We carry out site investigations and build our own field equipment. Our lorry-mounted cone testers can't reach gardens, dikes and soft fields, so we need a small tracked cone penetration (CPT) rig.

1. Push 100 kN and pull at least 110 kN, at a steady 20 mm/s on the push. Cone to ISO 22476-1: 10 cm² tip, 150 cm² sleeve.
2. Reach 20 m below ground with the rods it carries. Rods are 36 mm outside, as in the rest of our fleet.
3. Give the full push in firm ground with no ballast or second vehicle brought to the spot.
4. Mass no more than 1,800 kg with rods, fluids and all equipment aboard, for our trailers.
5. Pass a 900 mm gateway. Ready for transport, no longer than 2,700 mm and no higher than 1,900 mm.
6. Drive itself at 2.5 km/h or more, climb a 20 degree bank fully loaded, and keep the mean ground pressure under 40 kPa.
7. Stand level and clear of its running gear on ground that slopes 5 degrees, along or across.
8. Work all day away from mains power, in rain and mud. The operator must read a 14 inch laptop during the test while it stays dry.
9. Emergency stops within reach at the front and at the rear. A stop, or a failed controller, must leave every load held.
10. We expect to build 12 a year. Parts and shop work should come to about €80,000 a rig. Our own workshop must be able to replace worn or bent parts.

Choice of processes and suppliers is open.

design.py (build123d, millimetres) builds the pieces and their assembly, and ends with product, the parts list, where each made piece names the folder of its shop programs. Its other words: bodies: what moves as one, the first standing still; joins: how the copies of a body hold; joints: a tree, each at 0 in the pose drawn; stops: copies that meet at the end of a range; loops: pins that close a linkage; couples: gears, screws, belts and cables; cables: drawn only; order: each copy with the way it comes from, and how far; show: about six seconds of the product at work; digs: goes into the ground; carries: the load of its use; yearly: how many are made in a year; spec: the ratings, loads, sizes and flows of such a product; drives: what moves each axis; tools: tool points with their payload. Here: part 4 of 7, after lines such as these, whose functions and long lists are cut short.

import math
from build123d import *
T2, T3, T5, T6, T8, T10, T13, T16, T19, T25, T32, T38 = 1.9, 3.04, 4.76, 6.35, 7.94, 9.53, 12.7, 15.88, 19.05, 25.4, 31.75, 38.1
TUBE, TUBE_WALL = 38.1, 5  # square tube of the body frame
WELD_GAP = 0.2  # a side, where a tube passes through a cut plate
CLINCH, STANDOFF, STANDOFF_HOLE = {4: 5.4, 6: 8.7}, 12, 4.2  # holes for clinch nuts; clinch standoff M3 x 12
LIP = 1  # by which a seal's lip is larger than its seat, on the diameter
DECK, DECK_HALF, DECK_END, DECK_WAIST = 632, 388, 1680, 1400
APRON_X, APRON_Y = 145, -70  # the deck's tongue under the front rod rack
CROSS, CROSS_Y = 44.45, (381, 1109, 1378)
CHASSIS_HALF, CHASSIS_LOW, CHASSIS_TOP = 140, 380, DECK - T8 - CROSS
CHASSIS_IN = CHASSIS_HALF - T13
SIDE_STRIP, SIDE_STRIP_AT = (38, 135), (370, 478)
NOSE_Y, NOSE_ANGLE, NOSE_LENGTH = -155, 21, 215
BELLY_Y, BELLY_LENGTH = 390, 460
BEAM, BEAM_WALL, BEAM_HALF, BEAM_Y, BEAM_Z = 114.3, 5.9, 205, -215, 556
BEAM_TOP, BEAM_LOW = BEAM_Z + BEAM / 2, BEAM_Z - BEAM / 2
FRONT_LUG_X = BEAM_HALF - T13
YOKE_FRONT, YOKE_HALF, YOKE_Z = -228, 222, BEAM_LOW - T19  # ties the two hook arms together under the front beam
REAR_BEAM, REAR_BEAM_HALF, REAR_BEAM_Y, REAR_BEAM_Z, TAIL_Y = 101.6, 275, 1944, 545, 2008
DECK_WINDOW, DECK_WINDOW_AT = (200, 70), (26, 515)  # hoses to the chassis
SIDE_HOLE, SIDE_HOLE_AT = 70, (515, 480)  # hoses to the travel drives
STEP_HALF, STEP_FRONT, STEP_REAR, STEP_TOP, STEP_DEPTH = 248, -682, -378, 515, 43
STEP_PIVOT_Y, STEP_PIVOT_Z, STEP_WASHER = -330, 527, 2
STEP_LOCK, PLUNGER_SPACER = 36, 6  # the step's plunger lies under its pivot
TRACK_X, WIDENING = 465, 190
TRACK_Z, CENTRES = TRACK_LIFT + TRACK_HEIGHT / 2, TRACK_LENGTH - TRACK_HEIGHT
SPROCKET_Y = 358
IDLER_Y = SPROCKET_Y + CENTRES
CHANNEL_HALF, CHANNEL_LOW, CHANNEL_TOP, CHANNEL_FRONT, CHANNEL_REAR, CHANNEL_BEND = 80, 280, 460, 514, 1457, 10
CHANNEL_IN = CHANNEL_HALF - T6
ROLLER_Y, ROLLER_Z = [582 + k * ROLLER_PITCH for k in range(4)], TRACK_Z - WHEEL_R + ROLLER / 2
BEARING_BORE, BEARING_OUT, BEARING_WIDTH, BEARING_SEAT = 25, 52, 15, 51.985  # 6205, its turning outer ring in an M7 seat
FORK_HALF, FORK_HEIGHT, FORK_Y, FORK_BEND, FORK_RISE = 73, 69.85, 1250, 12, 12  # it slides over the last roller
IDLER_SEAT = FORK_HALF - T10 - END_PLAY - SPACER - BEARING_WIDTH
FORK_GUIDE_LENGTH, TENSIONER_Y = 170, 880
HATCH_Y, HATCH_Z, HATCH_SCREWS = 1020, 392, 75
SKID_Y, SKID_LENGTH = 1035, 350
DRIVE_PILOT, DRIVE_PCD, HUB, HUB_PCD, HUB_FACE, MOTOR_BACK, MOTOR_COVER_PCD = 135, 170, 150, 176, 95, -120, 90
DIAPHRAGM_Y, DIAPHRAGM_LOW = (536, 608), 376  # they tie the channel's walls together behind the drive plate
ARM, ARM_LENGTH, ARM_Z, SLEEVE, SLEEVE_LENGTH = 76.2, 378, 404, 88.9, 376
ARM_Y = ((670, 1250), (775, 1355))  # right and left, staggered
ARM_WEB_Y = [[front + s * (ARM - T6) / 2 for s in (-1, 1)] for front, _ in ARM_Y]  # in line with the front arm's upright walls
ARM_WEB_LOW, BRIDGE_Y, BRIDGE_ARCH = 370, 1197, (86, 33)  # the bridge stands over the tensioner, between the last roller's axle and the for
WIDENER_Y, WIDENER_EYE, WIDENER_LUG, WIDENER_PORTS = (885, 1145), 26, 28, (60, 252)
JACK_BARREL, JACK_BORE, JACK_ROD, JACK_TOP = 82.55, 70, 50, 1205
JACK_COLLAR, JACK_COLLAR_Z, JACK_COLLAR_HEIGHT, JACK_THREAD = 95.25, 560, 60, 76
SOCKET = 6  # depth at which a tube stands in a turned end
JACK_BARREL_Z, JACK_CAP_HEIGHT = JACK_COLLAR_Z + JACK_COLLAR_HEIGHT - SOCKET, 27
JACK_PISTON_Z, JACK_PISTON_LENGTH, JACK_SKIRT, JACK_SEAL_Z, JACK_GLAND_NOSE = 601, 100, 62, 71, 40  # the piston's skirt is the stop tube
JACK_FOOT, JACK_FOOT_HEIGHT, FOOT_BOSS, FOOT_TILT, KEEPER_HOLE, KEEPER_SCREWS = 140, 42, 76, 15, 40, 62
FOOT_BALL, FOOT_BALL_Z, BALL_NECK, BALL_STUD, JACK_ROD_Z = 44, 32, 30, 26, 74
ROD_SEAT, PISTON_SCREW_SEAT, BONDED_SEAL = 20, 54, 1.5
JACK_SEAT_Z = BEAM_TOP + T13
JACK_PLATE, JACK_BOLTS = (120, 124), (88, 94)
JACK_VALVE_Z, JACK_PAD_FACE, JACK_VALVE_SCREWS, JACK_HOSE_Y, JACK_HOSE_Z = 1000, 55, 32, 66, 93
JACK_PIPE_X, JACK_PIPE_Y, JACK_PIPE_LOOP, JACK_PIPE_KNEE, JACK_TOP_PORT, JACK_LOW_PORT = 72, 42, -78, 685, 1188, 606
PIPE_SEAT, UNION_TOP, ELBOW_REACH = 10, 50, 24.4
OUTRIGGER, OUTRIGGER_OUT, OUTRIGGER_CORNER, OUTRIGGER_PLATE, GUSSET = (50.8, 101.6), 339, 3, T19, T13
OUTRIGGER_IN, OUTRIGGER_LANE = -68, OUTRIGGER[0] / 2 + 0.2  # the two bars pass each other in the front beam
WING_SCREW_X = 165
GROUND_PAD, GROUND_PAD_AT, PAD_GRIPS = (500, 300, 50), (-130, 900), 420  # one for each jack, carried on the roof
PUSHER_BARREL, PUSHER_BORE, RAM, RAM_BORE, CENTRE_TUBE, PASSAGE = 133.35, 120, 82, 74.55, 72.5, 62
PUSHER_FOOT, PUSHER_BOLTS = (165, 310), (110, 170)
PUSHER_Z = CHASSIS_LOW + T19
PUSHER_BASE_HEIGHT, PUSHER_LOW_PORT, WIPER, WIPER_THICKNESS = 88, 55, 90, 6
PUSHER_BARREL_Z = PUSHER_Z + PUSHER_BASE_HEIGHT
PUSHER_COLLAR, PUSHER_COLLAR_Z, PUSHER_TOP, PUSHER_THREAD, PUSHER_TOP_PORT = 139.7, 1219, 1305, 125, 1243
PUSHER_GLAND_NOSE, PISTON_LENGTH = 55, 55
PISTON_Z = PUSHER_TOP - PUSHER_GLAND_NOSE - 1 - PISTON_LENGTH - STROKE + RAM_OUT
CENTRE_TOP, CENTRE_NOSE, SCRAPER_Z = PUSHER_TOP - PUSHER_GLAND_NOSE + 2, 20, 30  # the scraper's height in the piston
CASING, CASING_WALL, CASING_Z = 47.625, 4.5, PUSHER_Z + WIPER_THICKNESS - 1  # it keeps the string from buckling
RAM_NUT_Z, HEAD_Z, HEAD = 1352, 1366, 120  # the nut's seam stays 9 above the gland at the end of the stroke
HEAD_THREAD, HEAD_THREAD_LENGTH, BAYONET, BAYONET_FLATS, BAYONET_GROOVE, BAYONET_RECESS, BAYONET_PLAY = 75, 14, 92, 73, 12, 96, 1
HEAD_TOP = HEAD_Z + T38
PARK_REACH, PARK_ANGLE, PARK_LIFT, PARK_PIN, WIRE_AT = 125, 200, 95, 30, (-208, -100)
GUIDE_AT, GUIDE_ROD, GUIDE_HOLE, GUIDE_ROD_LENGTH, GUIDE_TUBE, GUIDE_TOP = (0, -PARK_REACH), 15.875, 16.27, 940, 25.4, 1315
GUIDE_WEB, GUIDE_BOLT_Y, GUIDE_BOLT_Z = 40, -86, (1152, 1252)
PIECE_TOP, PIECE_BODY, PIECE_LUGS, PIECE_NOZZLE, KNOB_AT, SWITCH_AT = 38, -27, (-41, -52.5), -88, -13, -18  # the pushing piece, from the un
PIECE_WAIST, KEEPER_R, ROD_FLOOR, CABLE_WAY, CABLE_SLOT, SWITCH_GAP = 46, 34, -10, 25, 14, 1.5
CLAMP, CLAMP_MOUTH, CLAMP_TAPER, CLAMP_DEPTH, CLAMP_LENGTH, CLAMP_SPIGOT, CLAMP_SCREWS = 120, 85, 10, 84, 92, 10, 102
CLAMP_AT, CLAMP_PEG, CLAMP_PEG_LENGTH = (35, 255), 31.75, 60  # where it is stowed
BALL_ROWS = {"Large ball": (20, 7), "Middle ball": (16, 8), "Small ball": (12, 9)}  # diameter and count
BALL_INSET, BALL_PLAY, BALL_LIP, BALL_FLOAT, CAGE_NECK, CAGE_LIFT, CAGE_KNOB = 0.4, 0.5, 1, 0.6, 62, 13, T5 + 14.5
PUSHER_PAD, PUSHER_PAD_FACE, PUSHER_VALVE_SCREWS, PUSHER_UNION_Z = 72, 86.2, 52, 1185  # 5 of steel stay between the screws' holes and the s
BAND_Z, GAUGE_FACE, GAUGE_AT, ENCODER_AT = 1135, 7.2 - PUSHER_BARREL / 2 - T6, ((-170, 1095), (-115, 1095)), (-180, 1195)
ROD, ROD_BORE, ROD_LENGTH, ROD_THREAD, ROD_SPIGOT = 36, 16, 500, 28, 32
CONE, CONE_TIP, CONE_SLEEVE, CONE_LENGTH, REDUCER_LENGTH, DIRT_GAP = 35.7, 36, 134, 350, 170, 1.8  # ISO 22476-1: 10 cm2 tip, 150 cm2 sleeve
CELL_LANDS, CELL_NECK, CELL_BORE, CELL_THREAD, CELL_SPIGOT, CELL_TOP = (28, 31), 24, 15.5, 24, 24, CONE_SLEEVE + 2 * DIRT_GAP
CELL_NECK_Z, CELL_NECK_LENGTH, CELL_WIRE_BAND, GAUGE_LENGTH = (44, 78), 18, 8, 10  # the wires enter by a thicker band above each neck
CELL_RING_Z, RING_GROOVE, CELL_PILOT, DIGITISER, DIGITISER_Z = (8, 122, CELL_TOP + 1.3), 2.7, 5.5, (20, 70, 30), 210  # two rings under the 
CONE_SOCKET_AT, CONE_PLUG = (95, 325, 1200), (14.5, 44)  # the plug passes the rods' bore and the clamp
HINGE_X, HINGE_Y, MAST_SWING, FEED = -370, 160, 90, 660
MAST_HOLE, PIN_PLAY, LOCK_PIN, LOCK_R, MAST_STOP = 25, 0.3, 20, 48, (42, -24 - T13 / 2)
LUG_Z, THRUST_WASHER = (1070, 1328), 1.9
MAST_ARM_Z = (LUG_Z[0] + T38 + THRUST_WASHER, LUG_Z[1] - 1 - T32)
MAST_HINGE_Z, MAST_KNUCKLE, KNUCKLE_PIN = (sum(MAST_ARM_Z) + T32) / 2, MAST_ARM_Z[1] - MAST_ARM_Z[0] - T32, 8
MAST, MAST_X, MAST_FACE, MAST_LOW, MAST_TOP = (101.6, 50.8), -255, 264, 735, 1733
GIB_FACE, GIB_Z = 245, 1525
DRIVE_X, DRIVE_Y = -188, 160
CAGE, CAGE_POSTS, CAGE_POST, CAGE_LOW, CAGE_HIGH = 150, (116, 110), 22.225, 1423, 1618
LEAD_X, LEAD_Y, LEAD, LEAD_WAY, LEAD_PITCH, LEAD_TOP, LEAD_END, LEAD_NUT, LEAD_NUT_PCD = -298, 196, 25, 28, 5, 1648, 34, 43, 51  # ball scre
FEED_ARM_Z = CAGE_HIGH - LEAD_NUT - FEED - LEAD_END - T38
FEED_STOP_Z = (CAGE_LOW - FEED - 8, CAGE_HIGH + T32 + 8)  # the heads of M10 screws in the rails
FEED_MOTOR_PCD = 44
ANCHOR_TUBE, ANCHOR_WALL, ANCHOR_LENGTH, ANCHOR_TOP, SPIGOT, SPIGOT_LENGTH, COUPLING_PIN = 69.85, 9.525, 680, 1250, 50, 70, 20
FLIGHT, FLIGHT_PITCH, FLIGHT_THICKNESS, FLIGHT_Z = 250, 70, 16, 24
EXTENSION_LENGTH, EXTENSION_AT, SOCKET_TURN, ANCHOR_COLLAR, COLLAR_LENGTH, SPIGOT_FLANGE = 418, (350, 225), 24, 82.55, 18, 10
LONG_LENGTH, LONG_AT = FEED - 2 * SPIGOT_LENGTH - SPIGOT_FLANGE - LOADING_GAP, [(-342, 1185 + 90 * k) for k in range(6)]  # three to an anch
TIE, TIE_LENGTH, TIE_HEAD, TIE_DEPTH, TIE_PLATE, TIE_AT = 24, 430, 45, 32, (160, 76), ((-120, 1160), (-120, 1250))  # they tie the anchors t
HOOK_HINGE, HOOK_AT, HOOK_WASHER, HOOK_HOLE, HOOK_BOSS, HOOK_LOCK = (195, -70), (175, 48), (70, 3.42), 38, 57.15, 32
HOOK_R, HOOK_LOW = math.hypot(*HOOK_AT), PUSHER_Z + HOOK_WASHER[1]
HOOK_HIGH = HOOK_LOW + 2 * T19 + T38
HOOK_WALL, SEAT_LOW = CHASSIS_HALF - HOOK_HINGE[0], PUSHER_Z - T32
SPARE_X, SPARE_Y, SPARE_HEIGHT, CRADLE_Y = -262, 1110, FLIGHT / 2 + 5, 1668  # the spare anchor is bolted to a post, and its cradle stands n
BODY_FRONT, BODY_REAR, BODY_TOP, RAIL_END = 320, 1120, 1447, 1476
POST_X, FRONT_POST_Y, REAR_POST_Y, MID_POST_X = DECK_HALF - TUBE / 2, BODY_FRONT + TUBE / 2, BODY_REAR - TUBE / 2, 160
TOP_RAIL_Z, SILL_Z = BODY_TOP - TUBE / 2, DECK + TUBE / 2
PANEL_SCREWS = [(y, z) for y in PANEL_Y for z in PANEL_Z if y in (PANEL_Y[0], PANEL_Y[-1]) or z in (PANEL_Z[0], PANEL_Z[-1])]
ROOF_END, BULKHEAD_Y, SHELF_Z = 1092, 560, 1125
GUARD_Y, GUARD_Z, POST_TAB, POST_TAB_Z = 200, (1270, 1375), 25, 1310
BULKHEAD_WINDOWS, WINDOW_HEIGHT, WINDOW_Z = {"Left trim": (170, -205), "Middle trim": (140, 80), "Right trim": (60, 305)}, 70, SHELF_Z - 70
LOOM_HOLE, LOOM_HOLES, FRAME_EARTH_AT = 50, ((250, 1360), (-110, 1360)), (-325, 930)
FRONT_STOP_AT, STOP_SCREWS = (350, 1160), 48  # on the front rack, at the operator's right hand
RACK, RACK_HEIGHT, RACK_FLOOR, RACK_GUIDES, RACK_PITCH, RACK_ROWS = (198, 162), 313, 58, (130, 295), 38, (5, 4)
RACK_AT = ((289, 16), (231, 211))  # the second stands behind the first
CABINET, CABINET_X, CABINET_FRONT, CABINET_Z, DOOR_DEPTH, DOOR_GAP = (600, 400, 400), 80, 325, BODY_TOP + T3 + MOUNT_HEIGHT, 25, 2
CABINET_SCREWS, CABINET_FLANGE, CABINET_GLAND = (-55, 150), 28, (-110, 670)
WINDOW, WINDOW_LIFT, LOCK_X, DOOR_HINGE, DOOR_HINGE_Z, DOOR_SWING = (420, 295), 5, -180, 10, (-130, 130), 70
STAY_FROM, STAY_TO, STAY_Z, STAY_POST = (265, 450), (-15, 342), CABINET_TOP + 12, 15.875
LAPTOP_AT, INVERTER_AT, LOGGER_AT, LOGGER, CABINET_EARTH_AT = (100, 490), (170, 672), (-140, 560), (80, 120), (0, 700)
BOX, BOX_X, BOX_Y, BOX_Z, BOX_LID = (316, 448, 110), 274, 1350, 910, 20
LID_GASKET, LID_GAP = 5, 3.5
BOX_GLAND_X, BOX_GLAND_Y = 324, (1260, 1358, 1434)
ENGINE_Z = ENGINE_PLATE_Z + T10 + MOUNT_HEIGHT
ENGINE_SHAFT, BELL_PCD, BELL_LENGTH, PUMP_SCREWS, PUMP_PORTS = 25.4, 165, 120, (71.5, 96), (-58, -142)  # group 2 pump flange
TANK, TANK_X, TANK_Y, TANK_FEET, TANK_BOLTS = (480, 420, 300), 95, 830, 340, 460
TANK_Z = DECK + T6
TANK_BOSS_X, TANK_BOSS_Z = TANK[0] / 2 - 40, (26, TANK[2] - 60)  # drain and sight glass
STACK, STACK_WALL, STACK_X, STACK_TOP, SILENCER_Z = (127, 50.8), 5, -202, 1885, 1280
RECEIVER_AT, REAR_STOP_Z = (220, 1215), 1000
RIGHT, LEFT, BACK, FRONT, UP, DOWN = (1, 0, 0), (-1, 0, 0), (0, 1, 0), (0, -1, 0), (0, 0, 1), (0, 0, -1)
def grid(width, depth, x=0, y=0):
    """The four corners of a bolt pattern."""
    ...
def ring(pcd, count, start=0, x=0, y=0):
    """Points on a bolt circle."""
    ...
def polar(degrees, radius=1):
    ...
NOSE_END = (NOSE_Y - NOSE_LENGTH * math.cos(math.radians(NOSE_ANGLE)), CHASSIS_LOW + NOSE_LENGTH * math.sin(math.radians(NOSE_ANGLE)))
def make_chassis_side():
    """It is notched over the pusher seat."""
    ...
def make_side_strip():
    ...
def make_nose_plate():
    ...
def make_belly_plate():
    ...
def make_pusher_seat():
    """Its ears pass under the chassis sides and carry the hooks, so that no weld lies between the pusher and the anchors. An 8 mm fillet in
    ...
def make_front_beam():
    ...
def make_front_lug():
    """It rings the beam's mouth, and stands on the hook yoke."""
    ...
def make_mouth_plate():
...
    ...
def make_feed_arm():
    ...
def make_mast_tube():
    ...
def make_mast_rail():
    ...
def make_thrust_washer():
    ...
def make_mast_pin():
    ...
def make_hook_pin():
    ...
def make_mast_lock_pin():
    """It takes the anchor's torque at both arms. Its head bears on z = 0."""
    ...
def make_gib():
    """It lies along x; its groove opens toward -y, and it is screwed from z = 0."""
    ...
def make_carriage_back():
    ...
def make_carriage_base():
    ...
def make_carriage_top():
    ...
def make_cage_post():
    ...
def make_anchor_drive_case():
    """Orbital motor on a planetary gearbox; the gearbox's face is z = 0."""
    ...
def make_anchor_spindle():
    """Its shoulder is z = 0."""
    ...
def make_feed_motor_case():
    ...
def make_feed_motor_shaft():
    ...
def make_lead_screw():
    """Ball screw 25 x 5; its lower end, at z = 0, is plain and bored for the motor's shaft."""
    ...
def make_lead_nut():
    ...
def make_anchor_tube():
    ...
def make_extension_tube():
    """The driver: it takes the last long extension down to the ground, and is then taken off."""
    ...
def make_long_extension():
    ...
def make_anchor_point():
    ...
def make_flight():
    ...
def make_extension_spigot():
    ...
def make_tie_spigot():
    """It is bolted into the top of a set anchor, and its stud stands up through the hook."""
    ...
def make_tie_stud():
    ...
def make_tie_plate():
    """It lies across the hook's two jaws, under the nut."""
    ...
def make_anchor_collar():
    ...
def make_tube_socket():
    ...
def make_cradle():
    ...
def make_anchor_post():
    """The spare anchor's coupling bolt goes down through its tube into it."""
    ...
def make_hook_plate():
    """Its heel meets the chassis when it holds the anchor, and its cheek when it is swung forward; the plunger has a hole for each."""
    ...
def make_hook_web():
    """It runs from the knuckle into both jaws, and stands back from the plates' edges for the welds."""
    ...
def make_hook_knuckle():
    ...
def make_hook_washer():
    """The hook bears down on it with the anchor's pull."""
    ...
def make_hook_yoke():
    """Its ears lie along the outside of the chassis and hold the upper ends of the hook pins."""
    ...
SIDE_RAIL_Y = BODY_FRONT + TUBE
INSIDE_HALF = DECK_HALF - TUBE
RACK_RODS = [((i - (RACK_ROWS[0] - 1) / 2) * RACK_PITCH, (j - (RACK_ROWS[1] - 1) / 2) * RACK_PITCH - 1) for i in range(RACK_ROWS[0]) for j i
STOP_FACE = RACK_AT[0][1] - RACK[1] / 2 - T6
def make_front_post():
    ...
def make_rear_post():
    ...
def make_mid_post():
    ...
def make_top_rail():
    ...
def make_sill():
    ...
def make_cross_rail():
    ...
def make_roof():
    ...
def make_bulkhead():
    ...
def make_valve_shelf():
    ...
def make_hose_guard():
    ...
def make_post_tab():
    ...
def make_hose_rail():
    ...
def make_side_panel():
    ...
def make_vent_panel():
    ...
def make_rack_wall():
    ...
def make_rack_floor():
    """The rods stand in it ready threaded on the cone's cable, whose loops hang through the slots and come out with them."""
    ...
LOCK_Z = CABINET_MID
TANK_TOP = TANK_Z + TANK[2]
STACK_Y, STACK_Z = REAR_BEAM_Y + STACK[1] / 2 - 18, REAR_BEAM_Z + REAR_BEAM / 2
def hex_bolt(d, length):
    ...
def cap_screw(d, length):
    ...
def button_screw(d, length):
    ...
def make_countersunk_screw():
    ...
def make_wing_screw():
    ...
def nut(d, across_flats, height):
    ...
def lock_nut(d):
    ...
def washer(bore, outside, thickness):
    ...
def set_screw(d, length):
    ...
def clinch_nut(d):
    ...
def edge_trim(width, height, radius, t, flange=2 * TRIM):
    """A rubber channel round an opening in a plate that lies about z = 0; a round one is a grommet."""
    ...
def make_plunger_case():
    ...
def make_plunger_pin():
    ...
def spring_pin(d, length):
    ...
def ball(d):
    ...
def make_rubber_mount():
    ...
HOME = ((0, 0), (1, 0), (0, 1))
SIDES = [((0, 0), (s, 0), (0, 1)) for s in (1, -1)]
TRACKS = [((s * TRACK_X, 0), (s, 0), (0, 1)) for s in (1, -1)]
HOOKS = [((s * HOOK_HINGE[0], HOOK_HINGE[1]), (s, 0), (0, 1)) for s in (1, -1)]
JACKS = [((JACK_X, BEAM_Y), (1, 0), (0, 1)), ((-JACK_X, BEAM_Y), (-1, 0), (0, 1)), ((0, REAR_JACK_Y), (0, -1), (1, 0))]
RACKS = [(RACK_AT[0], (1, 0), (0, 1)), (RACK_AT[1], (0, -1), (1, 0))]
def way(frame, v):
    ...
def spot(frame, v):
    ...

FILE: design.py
def lay(at, x=RIGHT, y=BACK, frame=HOME):
    """Places a plate or another piece that is symmetric about its xy plane, by its x and y."""
    return Plane(spot(frame, at), way(frame, x), way(frame, x).cross(way(frame, y))).location


def stand(at, z=UP, x=None, frame=HOME):
    """Places a piece by its z and x."""
    return Plane(spot(frame, at), way(frame, x or (BACK if abs(Vector(z).X) > 0.9 else RIGHT)), way(frame, z)).location


if __name__ == "__main__":
    m12x25, m8x12, m8x16, m8x20 = hex_bolt(12, 25), hex_bolt(8, 12), hex_bolt(8, 16), hex_bolt(8, 20)
    m4x6, m5x8, m5x10, m6x12, m3x6 = button_screw(4, 6), button_screw(5, 8), button_screw(5, 10), button_screw(6, 12), button_screw(3, 6)
    sounding_rod, mount, standoff, clinch = make_sounding_rod(), make_rubber_mount(), washer(3, STANDOFF_HOLE, STANDOFF), clinch_nut(4)
    knob, plunger_case, plunger_pin, long_pin = make_ball_knob(), make_plunger_case(), make_plunger_pin(), spring_pin(KNUCKLE_PIN, 36)
    ball_rows = [(ball(d), [Pos(x, y, CLAMP_Z - BALL_DEPTH[d]) for x, y in ring(BALL_PCD[d], count, 0, *CLAMP_AT)]) for d, count in BALL_ROWS.values()]
    park, piece, clamp = stand((*GUIDE_AT, HEAD_TOP), UP, polar(PARK_ANGLE)), stand(PARK_AT + (0, 0, HEAD_TOP), UP, polar(PARK_ANGLE)), stand((*CLAMP_AT, CLAMP_Z))

    step_lock = stand((PLUNGER_SPACER - CHASSIS_IN, STEP_PIVOT_Y, STEP_PIVOT_Z - STEP_LOCK), RIGHT)
    feet, cone_socket = [stand((0, 0, 0), frame=f) for f in JACKS], stand(CONE_SOCKET_AT, FRONT)
    lanes = [(f, BEAM_Y - f[1][0] * OUTRIGGER_LANE) for f in SIDES]
    trims = [lay((x, BULKHEAD_Y + T6 / 2, WINDOW_Z), RIGHT, UP) * edge_trim(width, WINDOW_HEIGHT, 20, T6) for width, x in BULKHEAD_WINDOWS.values()]
    earths = [stand((FRAME_EARTH_AT[0], BULKHEAD_Y, FRAME_EARTH_AT[1]), FRONT, UP), stand((*CABINET_EARTH_AT, CABINET_Z + T2))]
    channels = [stand((s * TRACK_X, 0, CHANNEL_TOP), DOWN, LEFT) for s in (1, -1)]
    lug_z = [ARM_Z + s * (WIDENER_EYE + T10) / 2 for s in (-1, 1)]
    widener_base, widener_end = -CHASSIS_HALF - WIDENER_LUG, TRACK_X - CHANNEL_HALF - WIDENER_LUG
    widener_pins = [(f, x, y) for f, y in zip(SIDES, WIDENER_Y) for x in (widener_base, widener_end)]
    nose = Vector(0, NOSE_END[0] - NOSE_Y, NOSE_END[1] - CHASSIS_LOW).normalized()
    stay = (Vector(STAY_TO) - Vector(STAY_FROM)).normalized()
    anchors = [stand((DRIVE_X, DRIVE_Y, ANCHOR_TOP)), stand((SPARE_X, SPARE_Y, DECK + SPARE_HEIGHT), FRONT)]
    sockets = [stand((*EXTENSION_AT, DECK), UP, polar(SOCKET_TURN)), *[stand((*at, DECK), UP, FRONT) for at in LONG_AT], *[stand((*at, DECK), UP, BACK) for at in TIE_AT]]
    mouths = [socket * Pos(0, 0, SPIGOT_LENGTH + 2) for socket in sockets]
    extensions, ties = mouths[:-len(TIE_AT)], mouths[-len(TIE_AT):]
    couplings = [place * Pos(0, 0, -SPIGOT_LENGTH / 2) for place in (anchors[0], *mouths)]  # each socket keeps a bolt for the joint above what stands in it
    lid_inside = BOX_X + BOX[2] + LID_GAP
    pump_z, tank_lid = ENGINE_Z - BELL_LENGTH, TANK_TOP + T10
    tank_bosses = [stand((TANK_X + TANK_BOSS_X, TANK_Y + TANK[1] / 2, TANK_Z + z), BACK) for z in TANK_BOSS_Z]
    stop_stations = [stand((FRONT_STOP_AT[0], STOP_FACE, FRONT_STOP_AT[1]), FRONT, UP), stand((STACK_X, STACK_Y, REAR_STOP_Z), BACK, UP)]
    glands = [stand((*CABINET_GLAND, CABINET_Z), DOWN), *[stand((BOX_GLAND_X, y, BOX_Z + BOX[1] / 2)) for y in BOX_GLAND_Y]]
    lock = stand((LOCK_X, CABINET_FRONT, LOCK_Z), FRONT)

    def copies(piece, places):
        return [place * piece for place in places]

    assembly = Compound(children=[
        *copies(make_chassis_side(), [lay((CHASSIS_HALF - T13 / 2, 0, 0), BACK, UP, f) for f in SIDES]),  # Chassis side
        *copies(make_side_strip(), [lay((CHASSIS_HALF + T6 / 2, *SIDE_STRIP_AT), BACK, UP, f) for f in SIDES]),  # Side strip
        lay(Vector(0, NOSE_Y, CHASSIS_LOW) + nose * (NOSE_LENGTH / 2 + 3) + nose.cross(Vector(RIGHT)) * T6 / 2, RIGHT, nose) * make_nose_plate(),  # Nose plate-1
        lay((0, BELLY_Y, CHASSIS_LOW + T6 / 2)) * make_belly_plate(),  # Belly plate-1
        stand((0, 0, SEAT_LOW)) * make_pusher_seat(),  # Pusher seat-1
        stand((0, BEAM_Y, BEAM_Z), RIGHT) * make_front_beam(),  # Front beam-1
        *copies(make_front_lug(), [lay((FRONT_LUG_X, BEAM_Y, BEAM_Z), BACK, UP, f) for f in SIDES]),  # Front lug
        *copies(make_mouth_plate(), [lay((WING_SCREW_X, BEAM_Y, BEAM_TOP + T13 / 2), frame=f) for f in SIDES]),  # Mouth plate
        *copies(make_mouth_block(), [lay((BEAM_HALF - T19 / 2, 2 * BEAM_Y - y, BEAM_Z - WELD_GAP), BACK, UP, f) for f, y in lanes]),  # Mouth block
        stand((0, REAR_BEAM_Y, REAR_BEAM_Z), RIGHT) * make_rear_beam(),  # Rear beam-1
        *copies(make_rear_lug(), [lay((REAR_BEAM_HALF + T13 / 2, REAR_BEAM_Y, REAR_BEAM_Z), BACK, UP, f) for f in SIDES]),  # Rear lug
        lay((0, REAR_BEAM_Y, REAR_BEAM_Z - REAR_BEAM / 2), BACK, UP) * make_tow_eye(),  # Tow eye-1
        lay((0, 0, BEAM_TOP + T13 / 2), frame=JACKS[2]) * make_rear_jack_seat(),  # Rear jack seat-1
        *copies(make_sleeve(), [stand((0, y, ARM_Z), RIGHT) for ys in ARM_Y for y in ys]),  # Sleeve
        *copies(make_cross_member(), [stand((0, y, CHASSIS_TOP + CROSS / 2), RIGHT) for y in CROSS_Y]),  # Cross member
        stand((RACK_AT[0][0], APRON_Y, CHASSIS_TOP + CROSS / 2), BACK) * make_apron_bearer(),  # Apron bearer-1
        lay((0, 0, DECK - T8 / 2)) * make_deck(),  # Deck-1
        lay((*DECK_WINDOW_AT, DECK - T8 / 2)) * edge_trim(*DECK_WINDOW, 20, T8),  # Deck trim-1
        *copies(edge_trim(SIDE_HOLE, SIDE_HOLE, SIDE_HOLE / 2, T13), [lay((CHASSIS_HALF - T13 / 2, *SIDE_HOLE_AT), BACK, UP, f) for f in SIDES]),  # Side grommet
        *copies(make_widener_lug(), [lay((-CHASSIS_HALF, y, z), LEFT, BACK, f) for f, y in zip(SIDES, WIDENER_Y) for z in lug_z]),  # Chassis lug
        *copies(make_hook_washer(), [stand((0, 0, PUSHER_Z), frame=f) for f in HOOKS]),  # Hook washer
        lay((0, 0, YOKE_Z + T19 / 2)) * make_hook_yoke(),  # Hook yoke-1
        lay((0, STEP_REAR, STEP_TOP), RIGHT, FRONT) * make_step(),  # Step-1
        *copies(make_step_arm(), [lay((CHASSIS_HALF + STEP_WASHER + T10 / 2, STEP_PIVOT_Y, STEP_PIVOT_Z), BACK, UP, f) for f in SIDES]),  # Step arm
        *copies(washer(13, 37, STEP_WASHER), [stand((CHASSIS_HALF, STEP_PIVOT_Y, STEP_PIVOT_Z), RIGHT, frame=f) for f in SIDES]),  # Step washer
        *copies(hex_bolt(12, 40), [stand((CHASSIS_IN, STEP_PIVOT_Y, STEP_PIVOT_Z), LEFT, frame=f) for f in SIDES]),  # Step bolt
        *copies(lock_nut(12), [stand((CHASSIS_HALF + STEP_WASHER + T10, STEP_PIVOT_Y, STEP_PIVOT_Z), RIGHT, frame=f) for f in SIDES]),  # Step nut

        *copies(make_rubber_track(), [lay((0, SPROCKET_Y, TRACK_Z), BACK, UP, f) for f in TRACKS]),  # Rubber track
        *copies(make_left_channel(), channels),  # Left channel
        *copies(make_right_channel(), channels),  # Right channel
        *copies(make_drive_plate(), [lay((-CHANNEL_HALF - T19 / 2, SPROCKET_Y, TRACK_Z), BACK, UP, f) for f in TRACKS]),  # Drive plate
        *copies(make_diaphragm(), [lay((0, y, TRACK_Z), RIGHT, UP, f) for f in TRACKS for y in DIAPHRAGM_Y]),  # Diaphragm
        *copies(make_arm_web(), [lay((0, y, TRACK_Z), RIGHT, UP, f) for f, ys in zip(TRACKS, ARM_WEB_Y) for y in ys]),  # Arm web
        *copies(make_channel_bridge(), [lay((0, BRIDGE_Y, TRACK_Z), RIGHT, UP, f) for f in TRACKS]),  # Channel bridge
        *copies(make_motor_guard(), [stand((-CHANNEL_HALF - T19, SPROCKET_Y, TRACK_Z), LEFT, (0, 1, -f[1][0]), f) for f in TRACKS]),  # Motor guard
        *copies(make_track_arm(), [stand((-CHANNEL_HALF, y, ARM_Z), LEFT, frame=f) for f, ys in zip(TRACKS, ARM_Y) for y in ys]),  # Track arm
        *copies(make_widener_lug(), [lay((-CHANNEL_HALF, y, z), LEFT, BACK, f) for f, y in zip(TRACKS, WIDENER_Y) for z in lug_z]),  # Track lug
        *copies(make_skid(), [stand((0, SKID_Y, CHANNEL_TOP + TUBE / 2), BACK, frame=f) for f in TRACKS]),  # Skid
        *copies(make_fork_guide(), [stand((s * (CHANNEL_IN - T13 / 2), CHANNEL_REAR, TRACK_Z + FORK_RISE + t * (FORK_HEIGHT / 2 + 0.4 + T13 / 2)), FRONT, frame=f) for f in TRACKS for t in (1, -1) for s in (1, -1)]),  # Fork guide
        *copies(make_tensioner_stop(), [lay((0, TENSIONER_Y - T13 / 2, TRACK_Z), RIGHT, UP, f) for f in TRACKS]),  # Tensioner stop
        *copies(make_tensioner(), [stand((0, TENSIONER_Y, TRACK_Z), BACK, frame=f) for f in TRACKS]),  # Tensioner
        *copies(m12x25, [stand((0, y, TRACK_Z), out, frame=f) for f in TRACKS for y, out in ((TENSIONER_Y - T13, FRONT), (FORK_Y + T10, BACK))]),  # Tensioner bolt
        *copies(make_idler_fork(), [stand((s * TRACK_X, FORK_Y, TRACK_Z + FORK_RISE), BACK) for s in (1, -1)]),  # Idler fork
        *copies(make_idler_axle(), [stand((0, IDLER_Y, TRACK_Z), RIGHT, frame=f) for f in TRACKS]),  # Idler axle
        *copies(make_idler_hub(), [stand((0, IDLER_Y, TRACK_Z), RIGHT, frame=f) for f in TRACKS]),  # Idler hub
        *copies(make_idler_disc(), [stand((0, IDLER_Y, TRACK_Z), RIGHT, frame=f) for f in TRACKS]),  # Idler disc
        *copies(washer(BEARING_BORE, 33.6, BEARING_WIDTH), [stand((s * IDLER_SEAT, IDLER_Y, TRACK_Z), (s, 0, 0), frame=f) for f in TRACKS for s in (1, -1)]),  # Idler inner ring
        *copies(washer(33.7, BEARING_OUT, BEARING_WIDTH), [stand((s * IDLER_SEAT, IDLER_Y, TRACK_Z), (s, 0, 0), frame=f) for f in TRACKS for s in (1, -1)]),  # Idler outer ring
        *copies(make_bearing_spacer(), [stand((s * (IDLER_SEAT + BEARING_WIDTH), IDLER_Y, TRACK_Z), (s, 0, 0), frame=f) for f in TRACKS for s in (1, -1)]),  # Idler spacer
        *copies(make_countersunk_screw(), [stand((s * FORK_HALF, IDLER_Y, TRACK_Z), (s, 0, 0), frame=f) for f in TRACKS for s in (1, -1)]),  # Idler screw
        *copies(make_roller(), [stand((0, y, ROLLER_Z), RIGHT, frame=f) for f in TRACKS for y in ROLLER_Y]),  # Roller
        *copies(make_roller_axle(), [stand((0, y, ROLLER_Z), RIGHT, frame=f) for f in TRACKS for y in ROLLER_Y]),  # Roller axle
        *copies(m12x25, [stand((s * CHANNEL_HALF, y, ROLLER_Z), (s, 0, 0), frame=f) for f in TRACKS for y in ROLLER_Y for s in (1, -1)]),  # Roller bolt
        *copies(make_hatch(), [lay((s * (CHANNEL_HALF + T5 / 2), HATCH_Y, HATCH_Z), BACK, UP, f) for f in TRACKS for s in (1, -1)]),  # Hatch
        *copies(hex_bolt(6, 12), [stand((s * (CHANNEL_HALF + T5), HATCH_Y, HATCH_Z + t * HATCH_SCREWS / 2), (s, 0, 0), frame=f) for f in TRACKS for s in (1, -1) for t in (1, -1)]),  # Hatch bolt
        *copies(make_travel_drive_case(), [stand((0, SPROCKET_Y, TRACK_Z), RIGHT, frame=f) for f in TRACKS]),  # Travel drive case
        *copies(make_travel_drive_hub(), [stand((0, SPROCKET_Y, TRACK_Z), RIGHT, frame=f) for f in TRACKS]),  # Travel drive hub
        *copies(hex_bolt(10, 35), [stand((-CHANNEL_HALF - T19, y, z), LEFT, frame=f) for f in TRACKS for y, z in ring(DRIVE_PCD, 8, 22.5, SPROCKET_Y, TRACK_Z)]),  # Drive bolt
        *copies(make_motor_cover(), [stand((MOTOR_BACK - T3 / 2, SPROCKET_Y, TRACK_Z), RIGHT, frame=f) for f in TRACKS]),  # Motor cover
        *copies(m6x12, [stand((MOTOR_BACK - T3, y, z), LEFT, frame=f) for f in TRACKS for y, z in ring(MOTOR_COVER_PCD, 3, 180, SPROCKET_Y, TRACK_Z)]),  # Motor cover screw
        *copies(make_sprocket(), [stand((0, SPROCKET_Y, TRACK_Z), RIGHT, frame=f) for f in TRACKS]),  # Sprocket
        *copies(cap_screw(10, 35), [stand((T19 / 2, y, z), RIGHT, frame=f) for f in TRACKS for y, z in ring(HUB_PCD, 10, 0, SPROCKET_Y, TRACK_Z)]),  # Sprocket screw
        *copies(make_widener_barrel(), [stand((widener_base, y, ARM_Z), RIGHT, UP, f) for f, y in zip(SIDES, WIDENER_Y)]),  # Widener barrel
        *copies(make_widener_rod(), [stand((widener_end, y, ARM_Z), RIGHT, UP, f) for f, y in zip(SIDES, WIDENER_Y)]),  # Widener rod
        *copies(hex_bolt(COUPLING_PIN, 75), [stand((x, y, lug_z[0] - T10 / 2), DOWN, BACK, f) for f, x, y in widener_pins]),  # Widener bolt
        *copies(lock_nut(COUPLING_PIN), [stand((x, y, lug_z[1] + T10 / 2), UP, BACK, f) for f, x, y in widener_pins]),  # Widener nut

        *copies(make_outrigger_beam(), [stand((OUTRIGGER_IN, y, BEAM_Z), RIGHT, frame=f) for f, y in lanes]),  # Outrigger beam
        *copies(make_outrigger_plate(), [lay((OUTRIGGER_OUT + OUTRIGGER_PLATE / 2, BEAM_Y, BEAM_TOP), BACK, UP, f) for f in SIDES]),  # Outrigger plate
        *copies(make_outrigger_gusset(), [lay((OUTRIGGER_OUT + OUTRIGGER_PLATE, BEAM_Y + s * (JACK_PLATE[1] - GUSSET) / 2, BEAM_TOP), RIGHT, UP, f) for f in SIDES for s in (1, -1)]),  # Outrigger gusset
        *copies(make_jack_seat(), [lay((0, 0, BEAM_TOP + T13 / 2), frame=f) for f in JACKS[:2]]),  # Jack seat
        *copies(make_stop_strip(), [lay((WING_SCREW_X, BEAM_Y, JACK_SEAT_Z + T6 / 2), frame=f) for f in SIDES]),  # Stop strip
        *copies(make_wing_screw(), [stand((WING_SCREW_X, BEAM_Y, JACK_SEAT_Z + T6), UP, polar(90), f) for f in SIDES]),  # Wing screw
        *copies(make_jack_barrel(), [stand((0, 0, JACK_BARREL_Z), frame=f) for f in JACKS]),  # Jack barrel
        *copies(make_jack_cap(), [stand((0, 0, JACK_TOP - JACK_CAP_HEIGHT), UP, JACK_PORT_WAY, f) for f in JACKS]),  # Jack cap
        *copies(make_jack_collar(), [stand((0, 0, JACK_COLLAR_Z), frame=f) for f in JACKS]),  # Jack collar
        *copies(make_jack_flange(), [lay((0, 0, JACK_SEAT_Z + T13 / 2), frame=f) for f in JACKS]),  # Jack flange
        *copies(make_jack_pad(), [lay((0, 0, JACK_VALVE_Z), BACK, RIGHT, f) for f in JACKS]),  # Jack pad
        *copies(make_port_elbow(), [stand((JACK_COLLAR / 2, 0, JACK_LOW_PORT), BACK, frame=f) for f in JACKS]),  # Port elbow
        *copies(make_jack_valve(), [lay((0, 0, JACK_VALVE_Z), frame=f) for f in JACKS]),  # Jack valve
        *copies(cap_screw(6, 35), [stand((s * JACK_VALVE_SCREWS / 2, JACK_PAD_FACE + 27, JACK_VALVE_Z), BACK, frame=f) for f in JACKS for s in (1, -1)]),  # Jack valve screw
        *copies(make_jack_top_pipe(), [lay(TOP_PIPE_AT, JACK_PORT_WAY, UP, f) for f in JACKS]),  # Jack top pipe
        *copies(make_jack_low_pipe(), [lay((JACK_COLLAR / 2 + ELBOW_REACH, 0, 0), BACK, UP, f) for f in JACKS]),  # Jack low pipe
        *copies(make_jack_gland(), [stand((0, 0, JACK_COLLAR_Z), frame=f) for f in JACKS]),  # Jack gland
        *copies(rod_wiper(JACK_ROD), [stand((0, 0, JACK_COLLAR_Z - 1), DOWN, frame=f) for f in JACKS]),  # Jack wiper
        *copies(seal(JACK_ROD, JACK_ROD + 10, 8), [stand((0, 0, JACK_COLLAR_Z + 8), frame=f) for f in JACKS]),  # Jack rod seal
        *copies(o_ring(JACK_BORE - 4.8, 3), [stand((0, 0, JACK_COLLAR_Z + JACK_GLAND_NOSE - 8), frame=f) for f in JACKS]),  # Jack O-ring
        *copies(make_jack_rod(), [stand((0, 0, JACK_ROD_Z), frame=f) for f in JACKS]),  # Jack rod
        *copies(make_jack_piston(), [stand((0, 0, JACK_PISTON_Z), frame=f) for f in JACKS]),  # Jack piston
        *copies(compact_seal(JACK_BORE - 12, JACK_BORE, 20), [stand((0, 0, JACK_PISTON_Z + JACK_SEAL_Z), frame=f) for f in JACKS]),  # Jack piston seal
        *copies(washer(16.7, 24, BONDED_SEAL), [stand((0, 0, JACK_PISTON_Z + PISTON_SCREW_SEAT), frame=f) for f in JACKS]),  # Bonded seal
        *copies(cap_screw(16, 60), [stand((0, 0, JACK_PISTON_Z + PISTON_SCREW_SEAT + BONDED_SEAL), frame=f) for f in JACKS]),  # Piston screw
        *copies(make_jack_foot(), feet),  # Jack foot
        *copies(make_jack_ball(), [stand((0, 0, FOOT_BALL_Z), frame=f) for f in JACKS]),  # Jack ball
        *copies(make_foot_keeper(), [foot * Pos(0, 0, JACK_FOOT_HEIGHT) for foot in feet]),  # Foot keeper
        *copies(m6x12, [foot * Pos(x, y, JACK_FOOT_HEIGHT + T5) for foot in feet for x, y in ring(KEEPER_SCREWS, 3)]),  # Foot screw
        *copies(cap_screw(10, 25), [stand((x, y, JACK_SEAT_Z + T13), frame=f) for f in JACKS for x, y in grid(*JACK_BOLTS)]),  # Jack screw
        *copies(make_pad_peg(), [stand((GROUND_PAD_AT[0] + s * PAD_GRIPS / 2, GROUND_PAD_AT[1], BODY_TOP + T3)) for s in (1, -1)]),  # Pad peg
        *copies(make_ground_pad(), [stand((*GROUND_PAD_AT, BODY_TOP + T3 + k * GROUND_PAD[2])) for k in range(len(JACKS))]),  # Ground pad

        lay((0, 0, PUSHER_Z + T19 / 2)) * make_pusher_foot(),  # Pusher foot-1
        stand((0, 0, PUSHER_Z)) * make_pusher_base(),  # Pusher base-1
        stand((0, 0, PUSHER_Z)) * make_dirt_wiper(),  # Dirt wiper-1
        stand((0, 0, PUSHER_BARREL_Z)) * make_centre_tube(),  # Centre tube-1
        stand((0, 0, CENTRE_TOP)) * make_centre_nose(),  # Centre nose-1
        stand((0, 0, CASING_Z)) * make_casing(),  # Casing-1
        stand((0, 0, CASING_Z)) * make_casing_flange(),  # Casing flange-1
        stand((0, 0, CENTRE_TOP + CENTRE_NOSE - 2 - T6)) * make_casing_collar(),  # Casing collar-1
        stand((0, 0, PUSHER_BARREL_Z)) * make_pusher_barrel(),  # Pusher barrel-1
        stand((0, 0, PUSHER_COLLAR_Z)) * make_pusher_collar(),  # Pusher collar-1
        stand((0, 0, BAND_Z)) * make_band(),  # Band-1
        lay((0, GAUGE_FACE + T6 / 2, 0), RIGHT, UP) * make_gauge_plate(),  # Gauge plate-1
        *copies(make_gauge(), [stand((x, GAUGE_FACE, z), FRONT) for x, z in GAUGE_AT]),  # Gauge
        stand((ENCODER_AT[0], GAUGE_FACE, ENCODER_AT[1]), FRONT) * make_depth_encoder(),  # Depth encoder-1
        *copies(cap_screw(5, 40), [stand((ENCODER_AT[0] + s * 26, GAUGE_FACE - 35, ENCODER_AT[1] + s * 30), FRONT) for s in (1, -1)]),  # Encoder screw
        stand((*GUIDE_AT, PUSHER_Z + T19)) * make_guide_tube(),  # Guide tube-1
        lay((T6 / 2, 0, 0), BACK, UP) * make_guide_web(),  # Guide web-1
        *copies(make_guide_lug(), [lay((-T10 / 2, GUIDE_BOLT_Y, z), BACK, UP) for z in GUIDE_BOLT_Z]),  # Guide lug
        *copies(m8x16, [stand((T6, GUIDE_BOLT_Y, z), RIGHT) for z in GUIDE_BOLT_Z]),  # Guide bolt
        lay((0, 0, PUSHER_TOP_PORT)) * make_pusher_pad(),  # Pusher pad-1
        stand((0, 0, PUSHER_TOP_PORT)) * make_pusher_valve(),  # Pusher valve-1
        *copies(cap_screw(6, 60), [stand((PUSHER_PAD_FACE + 50, s * PUSHER_VALVE_SCREWS / 2, PUSHER_TOP_PORT), RIGHT) for s in (1, -1)]),  # Pusher valve screw
        stand((PUSHER_BARREL / 2, 0, PUSHER_Z + PUSHER_LOW_PORT), DOWN) * make_port_elbow(),  # Port elbow-4
        stand((FEED_PIPE_X, 0, FEED_PIPE_Z)) * make_feed_pipe(),  # Feed pipe-1
        stand((0, 0, PUSHER_TOP), DOWN) * make_pusher_gland(),  # Pusher gland-1
        stand((0, 0, PUSHER_TOP + 1)) * rod_wiper(RAM),  # Ram wiper-1
        stand((0, 0, PUSHER_TOP - 8), DOWN) * seal(RAM, RAM + 10, 8),  # Ram seal-1
        stand((0, 0, PUSHER_TOP - PUSHER_GLAND_NOSE + 8)) * o_ring(PUSHER_BORE - 4.8, 3),  # Pusher O-ring-1
        *copies(washer(17, 30, 3), [stand((x, y, PUSHER_Z + T19)) for x, y in grid(*PUSHER_BOLTS)]),  # Pusher washer
        *copies(hex_bolt(16, 45), [stand((x, y, PUSHER_Z + T19 + 3)) for x, y in grid(*PUSHER_BOLTS)]),  # Pusher bolt
        stand((0, 0, PISTON_Z)) * make_pusher_piston(),  # Pusher piston-1
        stand((0, 0, PISTON_Z + 11)) * compact_seal(PUSHER_BORE - 12, PUSHER_BORE, 20),  # Pusher piston seal-1
        stand((0, 0, PISTON_Z + 18), DOWN) * seal(CENTRE_TUBE, CENTRE_TUBE + 10, 8),  # Centre seal-1
        stand((0, 0, PISTON_Z + SCRAPER_Z)) * rod_wiper(CENTRE_TUBE),  # Ram scraper-1
        stand((0, 0, PISTON_Z + PISTON_LENGTH - SOCKET)) * make_ram_tube(),  # Ram tube-1
        stand((0, 0, RAM_NUT_Z)) * make_ram_nut(),  # Ram nut-1
        stand((0, 0, HEAD_Z)) * make_ram_head(),  # Ram head-1
        *copies(set_screw(8, 20), [stand(Vector(out) * (HEAD_THREAD / 2 + 20) + (0, 0, HEAD_Z + HEAD_THREAD_LENGTH / 2), out) for out in (RIGHT, BACK)]),  # Head screw
        lay((0, 0, HEAD_Z + T6)) * make_wire_arm(),  # Wire arm-1
        stand((0, PARK_PIN - PARK_REACH, HEAD_TOP - 9)) * long_pin,  # Park pin-1
        park * make_guide_rod(),  # Guide rod-1
        park * Pos(0, 0, T10) * cap_screw(8, 25),  # Guide screw-1

        park * Pos(0, 0, T10 / 2) * make_park_arm(),  # Park arm-1
        piece * make_pushing_piece(),  # Pushing piece-1
        piece * Pos(Vector(polar(45, KEEPER_R)) + (0, 0, 18.5)) * long_pin,  # Keeper pin-1
        piece * stand((BAYONET / 2, 0, KNOB_AT), RIGHT) * knob,  # Ball knob-1
        piece * stand((0, BAYONET / 2, SWITCH_AT), BACK) * make_proximity_switch(),  # Proximity switch-1
        stand((*CLAMP_AT, DECK)) * make_clamp_peg(),  # Clamp peg-1
        clamp * make_clamp_body(),  # Clamp body-1
        clamp * make_ball_cage(),  # Ball cage-1
        *copies(*ball_rows[0]),  # Large ball
        *copies(*ball_rows[1]),  # Middle ball
        *copies(*ball_rows[2]),  # Small ball
        clamp * Pos(0, 0, T5 / 2) * make_locking_plate(),  # Locking plate-1
        *copies(cap_screw(8, 16), [clamp * Pos(x, y, T5) for x, y in ring(CLAMP_SCREWS, 2)]),  # Locking screw
        *copies(knob, [clamp * stand((0, s * CAGE_NECK / 2, CAGE_KNOB), (0, s, 0)) for s in (1, -1)]),  # Cage knob
        stand((0, 0, 0)) * make_cone_tip(),  # Cone tip-1
        stand((0, 0, CONE_TIP)) * make_load_cell(),  # Load cell-1
        *copies(make_strain_gauge(), [stand((0, 0, CONE_TIP + z + (CELL_NECK_LENGTH - GAUGE_LENGTH) / 2), UP, side) for z in CELL_NECK_Z for side in (RIGHT, LEFT)]),  # Strain gauge
        stand((0, 0, CONE_TIP + CELL_RING_Z[0] + RING_GROOVE / 2)) * o_ring(CELL_LANDS[0] - 3, 2),  # Lower cone ring-1
        stand((0, 0, CONE_TIP + CELL_RING_Z[1] + RING_GROOVE / 2)) * o_ring(CELL_LANDS[1] - 3, 2),  # Upper cone ring-1
        stand((0, 0, CONE_TIP + CELL_RING_Z[2] + RING_GROOVE / 2)) * o_ring(CELL_THREAD - 3, 2),  # Body ring-1
        stand((0, 0, CONE_TIP - 0.2)) * washer(CELL_LANDS[0] - LIP / 2, CONE, DIRT_GAP + 0.4),  # Lower dirt seal-1
        stand((0, 0, CONE_TIP + CELL_TOP - DIRT_GAP - 0.2)) * washer(CELL_LANDS[1] - LIP / 2, CONE, DIRT_GAP + 0.4),  # Upper dirt seal-1
        stand((0, 0, CONE_TIP + DIRT_GAP)) * make_friction_sleeve(),  # Friction sleeve-1
        stand((0, 0, CONE_TIP + CELL_TOP)) * make_cone_body(),  # Cone body-1
        stand((0, 0, DIGITISER_Z)) * make_digitiser(),  # Digitiser-1
        lay(Vector(CONE_SOCKET_AT) + (0, T6 / 2, 0), RIGHT, UP) * make_socket_tab(),  # Socket tab-1
        cone_socket * make_cone_socket(),  # Cone socket-1
        cone_socket * Pos(0, 0, 4) * make_cone_plug(),  # Cone plug-1
        stand((0, 0, CONE_LENGTH)) * make_short_rod(),  # Short rod-1
        *copies(sounding_rod, [stand((0, 0, CONE_LENGTH + REDUCER_LENGTH + k * ROD_LENGTH)) for k in range(2)]),  # Sounding rod
        *copies(sounding_rod, [stand((x, y, DECK + RACK_FLOOR + ROD_LENGTH), DOWN, frame=f) for f in RACKS for x, y in RACK_RODS]),  # Sounding rod

        *copies(make_mast_lug(), [stand((HINGE_X, HINGE_Y, z)) for z in LUG_Z]),  # Mast lug
        stand((HINGE_X, HINGE_Y, LUG_Z[0] + T38)) * make_thrust_washer(),  # Thrust washer-1
        stand((HINGE_X, HINGE_Y, LUG_Z[0])) * make_mast_pin(),  # Mast pin-1
        stand((HINGE_X, HINGE_Y, MAST_HINGE_Z), RIGHT) * long_pin,  # Knuckle pin-1
        stand((HINGE_X + MAST_STOP[0], HINGE_Y + MAST_STOP[1], LUG_Z[0] + T38)) * make_mast_stop(),  # Mast stop-1
        stand((HINGE_X, HINGE_Y + LOCK_R, LUG_Z[1] + T38)) * make_mast_lock_pin(),  # Mast lock pin-1
        stand((HINGE_X, HINGE_Y + LOCK_R, LUG_Z[1] + T38 + 14)) * knob,  # Ball knob-2
        *copies(make_mast_arm(), [stand((HINGE_X, HINGE_Y, z)) for z in MAST_ARM_Z]),  # Mast arm
        lay((HINGE_X - 20 + T8 / 2, HINGE_Y + 85, MAST_HINGE_Z), BACK, UP) * make_mast_web(),  # Mast web-1
        stand((HINGE_X, HINGE_Y, MAST_ARM_Z[0] + T32)) * make_mast_knuckle(),  # Mast knuckle-1
        stand((HINGE_X, HINGE_Y, FEED_ARM_Z)) * make_feed_arm(),  # Feed arm-1
        stand((MAST_X, MAST_FACE + MAST[1] / 2, MAST_LOW)) * make_mast_tube(),  # Mast tube-1
        *copies(make_mast_rail(), [stand((x, MAST_FACE - T13 / 2, MAST_LOW)) for x in RAIL_X]),  # Mast rail
        *copies(cap_screw(10, 12), [stand((x, MAST_FACE - T13, z), FRONT) for z in FEED_STOP_Z for x in RAIL_X]),  # Feed stop
        stand((LEAD_X, LEAD_Y, FEED_ARM_Z)) * make_feed_motor_case(),  # Feed motor case-1
        stand((LEAD_X, LEAD_Y, FEED_ARM_Z)) * make_feed_motor_shaft(),  # Feed motor shaft-1
        *copies(cap_screw(6, 50), [stand((x, y, FEED_ARM_Z + T38)) for x, y in ring(FEED_MOTOR_PCD, 4, 45, LEAD_X, LEAD_Y)]),  # Feed motor screw
        stand((LEAD_X, LEAD_Y, FEED_ARM_Z + T38 + 2)) * make_lead_screw(),  # Lead screw-1
        stand((LEAD_X, LEAD_Y, FEED_ARM_Z + T38 + 15), BACK) * spring_pin(6, 24),  # Spring pin-1
        stand((LEAD_X, LEAD_Y, CAGE_HIGH)) * make_lead_nut(),  # Lead nut-1
        *copies(cap_screw(6, 25), [stand((x, y, CAGE_HIGH - 10), DOWN) for x, y in ring(LEAD_NUT_PCD, 6, 0, LEAD_X, LEAD_Y)]),  # Lead nut screw
        lay((0, GIB_FACE - T16 / 2, 0), RIGHT, UP) * make_carriage_back(),  # Carriage back-1
        lay((DRIVE_X, DRIVE_Y, CAGE_LOW + T19 / 2)) * make_carriage_base(),  # Carriage base-1
        stand((DRIVE_X, DRIVE_Y, CAGE_HIGH)) * make_carriage_top(),  # Carriage top-1
        *copies(make_gib(), [stand((x, GIB_FACE, GIB_Z), BACK, (0, 0, s)) for x, s in zip(GIB_X, (1, -1))]),  # Gib
        *copies(cap_screw(8, 30), [stand((x, CAGE_BACK, z), FRONT) for x, z in GIB_SCREW_AT]),  # Gib screw
        *copies(make_cage_post(), [stand((x, y, CAGE_LOW + T19)) for x, y in CAGE_POST_AT]),  # Cage post
        *copies(cap_screw(10, 35), [stand((x, y, CAGE_LOW), DOWN) for x, y in CAGE_POST_AT]),  # Post screw
        *copies(hex_bolt(10, 50), [stand((x, y, CAGE_HIGH + T32)) for x, y in CAGE_POST_AT]),  # Cage bolt
        stand((DRIVE_X, DRIVE_Y, CAGE_LOW)) * make_anchor_drive_case(),  # Anchor drive case-1
        stand((DRIVE_X, DRIVE_Y, ANCHOR_TOP)) * make_anchor_spindle(),  # Anchor spindle-1
        *copies(cap_screw(10, 35), [stand((DRIVE_X + x, DRIVE_Y + y, CAGE_LOW + T19)) for x, y in GEARBOX_SCREWS]),  # Gearbox screw
        *copies(make_anchor_tube(), anchors),  # Anchor tube
        *copies(make_anchor_point(), [a * Pos(0, 0, -ANCHOR_LENGTH) for a in anchors]),  # Anchor point
        *copies(make_flight(), [a * Pos(0, 0, FLIGHT_Z - ANCHOR_LENGTH) for a in anchors]),  # Flight
        *copies(hex_bolt(COUPLING_PIN, 100), [place * stand((0, -ANCHOR_TUBE / 2, 0), FRONT, UP) for place in couplings]),  # Coupling bolt
        *copies(lock_nut(COUPLING_PIN), [place * stand((0, ANCHOR_TUBE / 2, 0), BACK, UP) for place in couplings]),  # Coupling nut
        lay((SPARE_X, CRADLE_Y, DECK), RIGHT, UP) * make_cradle(),  # Cradle-1
        stand((SPARE_X, SPARE_Y + SPIGOT_LENGTH / 2, DECK)) * make_anchor_post(),  # Anchor post-1
        anchors[1] * stand((0, ANCHOR_TUBE / 2, -SPIGOT_LENGTH / 2), BACK) * hex_bolt(COUPLING_PIN, 100),  # Stowage bolt-1
        *copies(make_tube_socket(), sockets),  # Tube socket
        *copies(make_extension_spigot(), extensions),  # Extension spigot
        extensions[0] * Pos(0, 0, SPIGOT_FLANGE + EXTENSION_LENGTH) * make_extension_tube(),  # Extension tube-1
        extensions[0] * Pos(0, 0, SPIGOT_FLANGE + EXTENSION_LENGTH - COLLAR_LENGTH) * make_anchor_collar(),  # Anchor collar-1
        *copies(make_long_extension(), [place * Pos(0, 0, SPIGOT_FLANGE + LONG_LENGTH) for place in extensions[1:]]),  # Long extension
        *copies(make_tie_spigot(), ties),  # Tie spigot
        *copies(make_tie_stud(), [place * Pos(0, 0, TIE_HEAD - TIE_DEPTH + TIE_LENGTH) for place in ties]),  # Tie stud
        *copies(make_tie_plate(), [place * Pos(0, 0, TIE_HEAD) * Rot(0, 0, 90) for place in ties]),  # Tie plate
        *copies(nut(TIE, 36, 21.5), [place * Pos(0, 0, TIE_HEAD + T25) for place in ties]),  # Tie nut
        *copies(make_hook_plate(), [lay((0, 0, z), frame=f) for f in HOOKS for z in (HOOK_LOW + T19 / 2, HOOK_HIGH - T19 / 2)]),  # Hook plate
        *copies(make_hook_web(), [lay((0, 0, (HOOK_LOW + HOOK_HIGH) / 2), frame=f) * Pos(0, 0, -T38 / 2) for f in HOOKS]),  # Hook web
        *copies(make_hook_knuckle(), [stand((0, 0, HOOK_LOW + T19), UP, BACK, f) for f in HOOKS]),  # Hook knuckle
        *copies(make_hook_pin(), [stand((0, 0, SEAT_LOW), UP, BACK, f) for f in HOOKS]),  # Hook pin
        *copies(spring_pin(KNUCKLE_PIN, 55), [stand((0, 0, (HOOK_LOW + HOOK_HIGH) / 2), BACK, frame=f) for f in HOOKS]),  # Hook spring pin
        *copies(plunger_case, [*[stand((HOOK_LOCK, -HOOK_LOCK, BEAM_LOW), frame=f) for f in HOOKS], step_lock]),  # Plunger case
        *copies(plunger_pin, [*[stand((HOOK_LOCK, -HOOK_LOCK, BEAM_LOW), frame=f) for f in HOOKS], step_lock]),  # Plunger pin
        step_lock * Pos(0, 0, -PLUNGER_SPACER) * washer(20.5, 30, PLUNGER_SPACER),  # Plunger spacer-1

        *copies(make_front_post(), [stand((POST_X, FRONT_POST_Y, DECK), frame=f) for f in SIDES]),  # Front post
        *copies(make_rear_post(), [stand((POST_X, REAR_POST_Y, DECK), frame=f) for f in SIDES]),  # Rear post
        stand((MID_POST_X, FRONT_POST_Y, DECK), UP, FRONT) * make_mid_post(),  # Mid post-1
        *copies(make_top_rail(), [stand((POST_X, SIDE_RAIL_Y, TOP_RAIL_Z), BACK, frame=f) for f in SIDES]),  # Top rail
        *copies(make_sill(), [stand((POST_X, SIDE_RAIL_Y, SILL_Z), BACK, frame=f) for f in SIDES]),  # Sill
        *copies(make_cross_rail(), [stand((-INSIDE_HALF, y, TOP_RAIL_Z), RIGHT) for y in (FRONT_POST_Y, REAR_POST_Y)]),  # Cross rail
        lay((0, BULKHEAD_Y + T6 / 2, 0), RIGHT, UP) * make_bulkhead(),  # Bulkhead-1
        trims[0],  # Left trim-1
        trims[1],  # Middle trim-1
        trims[2],  # Right trim-1
        *copies(edge_trim(LOOM_HOLE, LOOM_HOLE, LOOM_HOLE / 2, T6), [lay((x, BULKHEAD_Y + T6 / 2, z), RIGHT, UP) for x, z in LOOM_HOLES]),  # Loom grommet
        lay((0, 0, SHELF_Z - T10 / 2)) * make_valve_shelf(),  # Valve shelf-1
        lay((0, 0, BODY_TOP + T3 / 2)) * make_roof(),  # Roof-1
        lay((MID_POST_X - TUBE / 2 - T8 / 2, 0, 0), BACK, UP) * make_hose_guard(),  # Hose guard-1
        lay((MID_POST_X - TUBE / 2 - T8 / 2, GUARD_Y - T6 / 2, GUARD_Z[0]), RIGHT, UP) * make_hose_rail(),  # Hose rail-1
        lay((INSIDE_HALF, FRONT_POST_Y - 8, POST_TAB_Z), RIGHT, UP) * make_post_tab(),  # Post tab-1
        lay((DECK_HALF + T2 / 2, 0, 0), BACK, UP) * make_side_panel(),  # Side panel-1
        lay((-DECK_HALF - T2 / 2, 0, 0), BACK, UP) * make_vent_panel(),  # Vent panel-1
        *copies(m5x8, [stand((DECK_HALF + T2, y, z), RIGHT, frame=f) for f in SIDES for y, z in PANEL_SCREWS]),  # Panel screw
        *copies(make_rack_wall(), [stand((0, -RACK[1] / 2, DECK + RACK_HEIGHT / 2), BACK, frame=f) for f in RACKS]),  # Rack wall
        *copies(make_rack_floor(), [lay((0, 0, DECK + RACK_FLOOR - T5 / 2), frame=f) for f in RACKS]),  # Rack floor
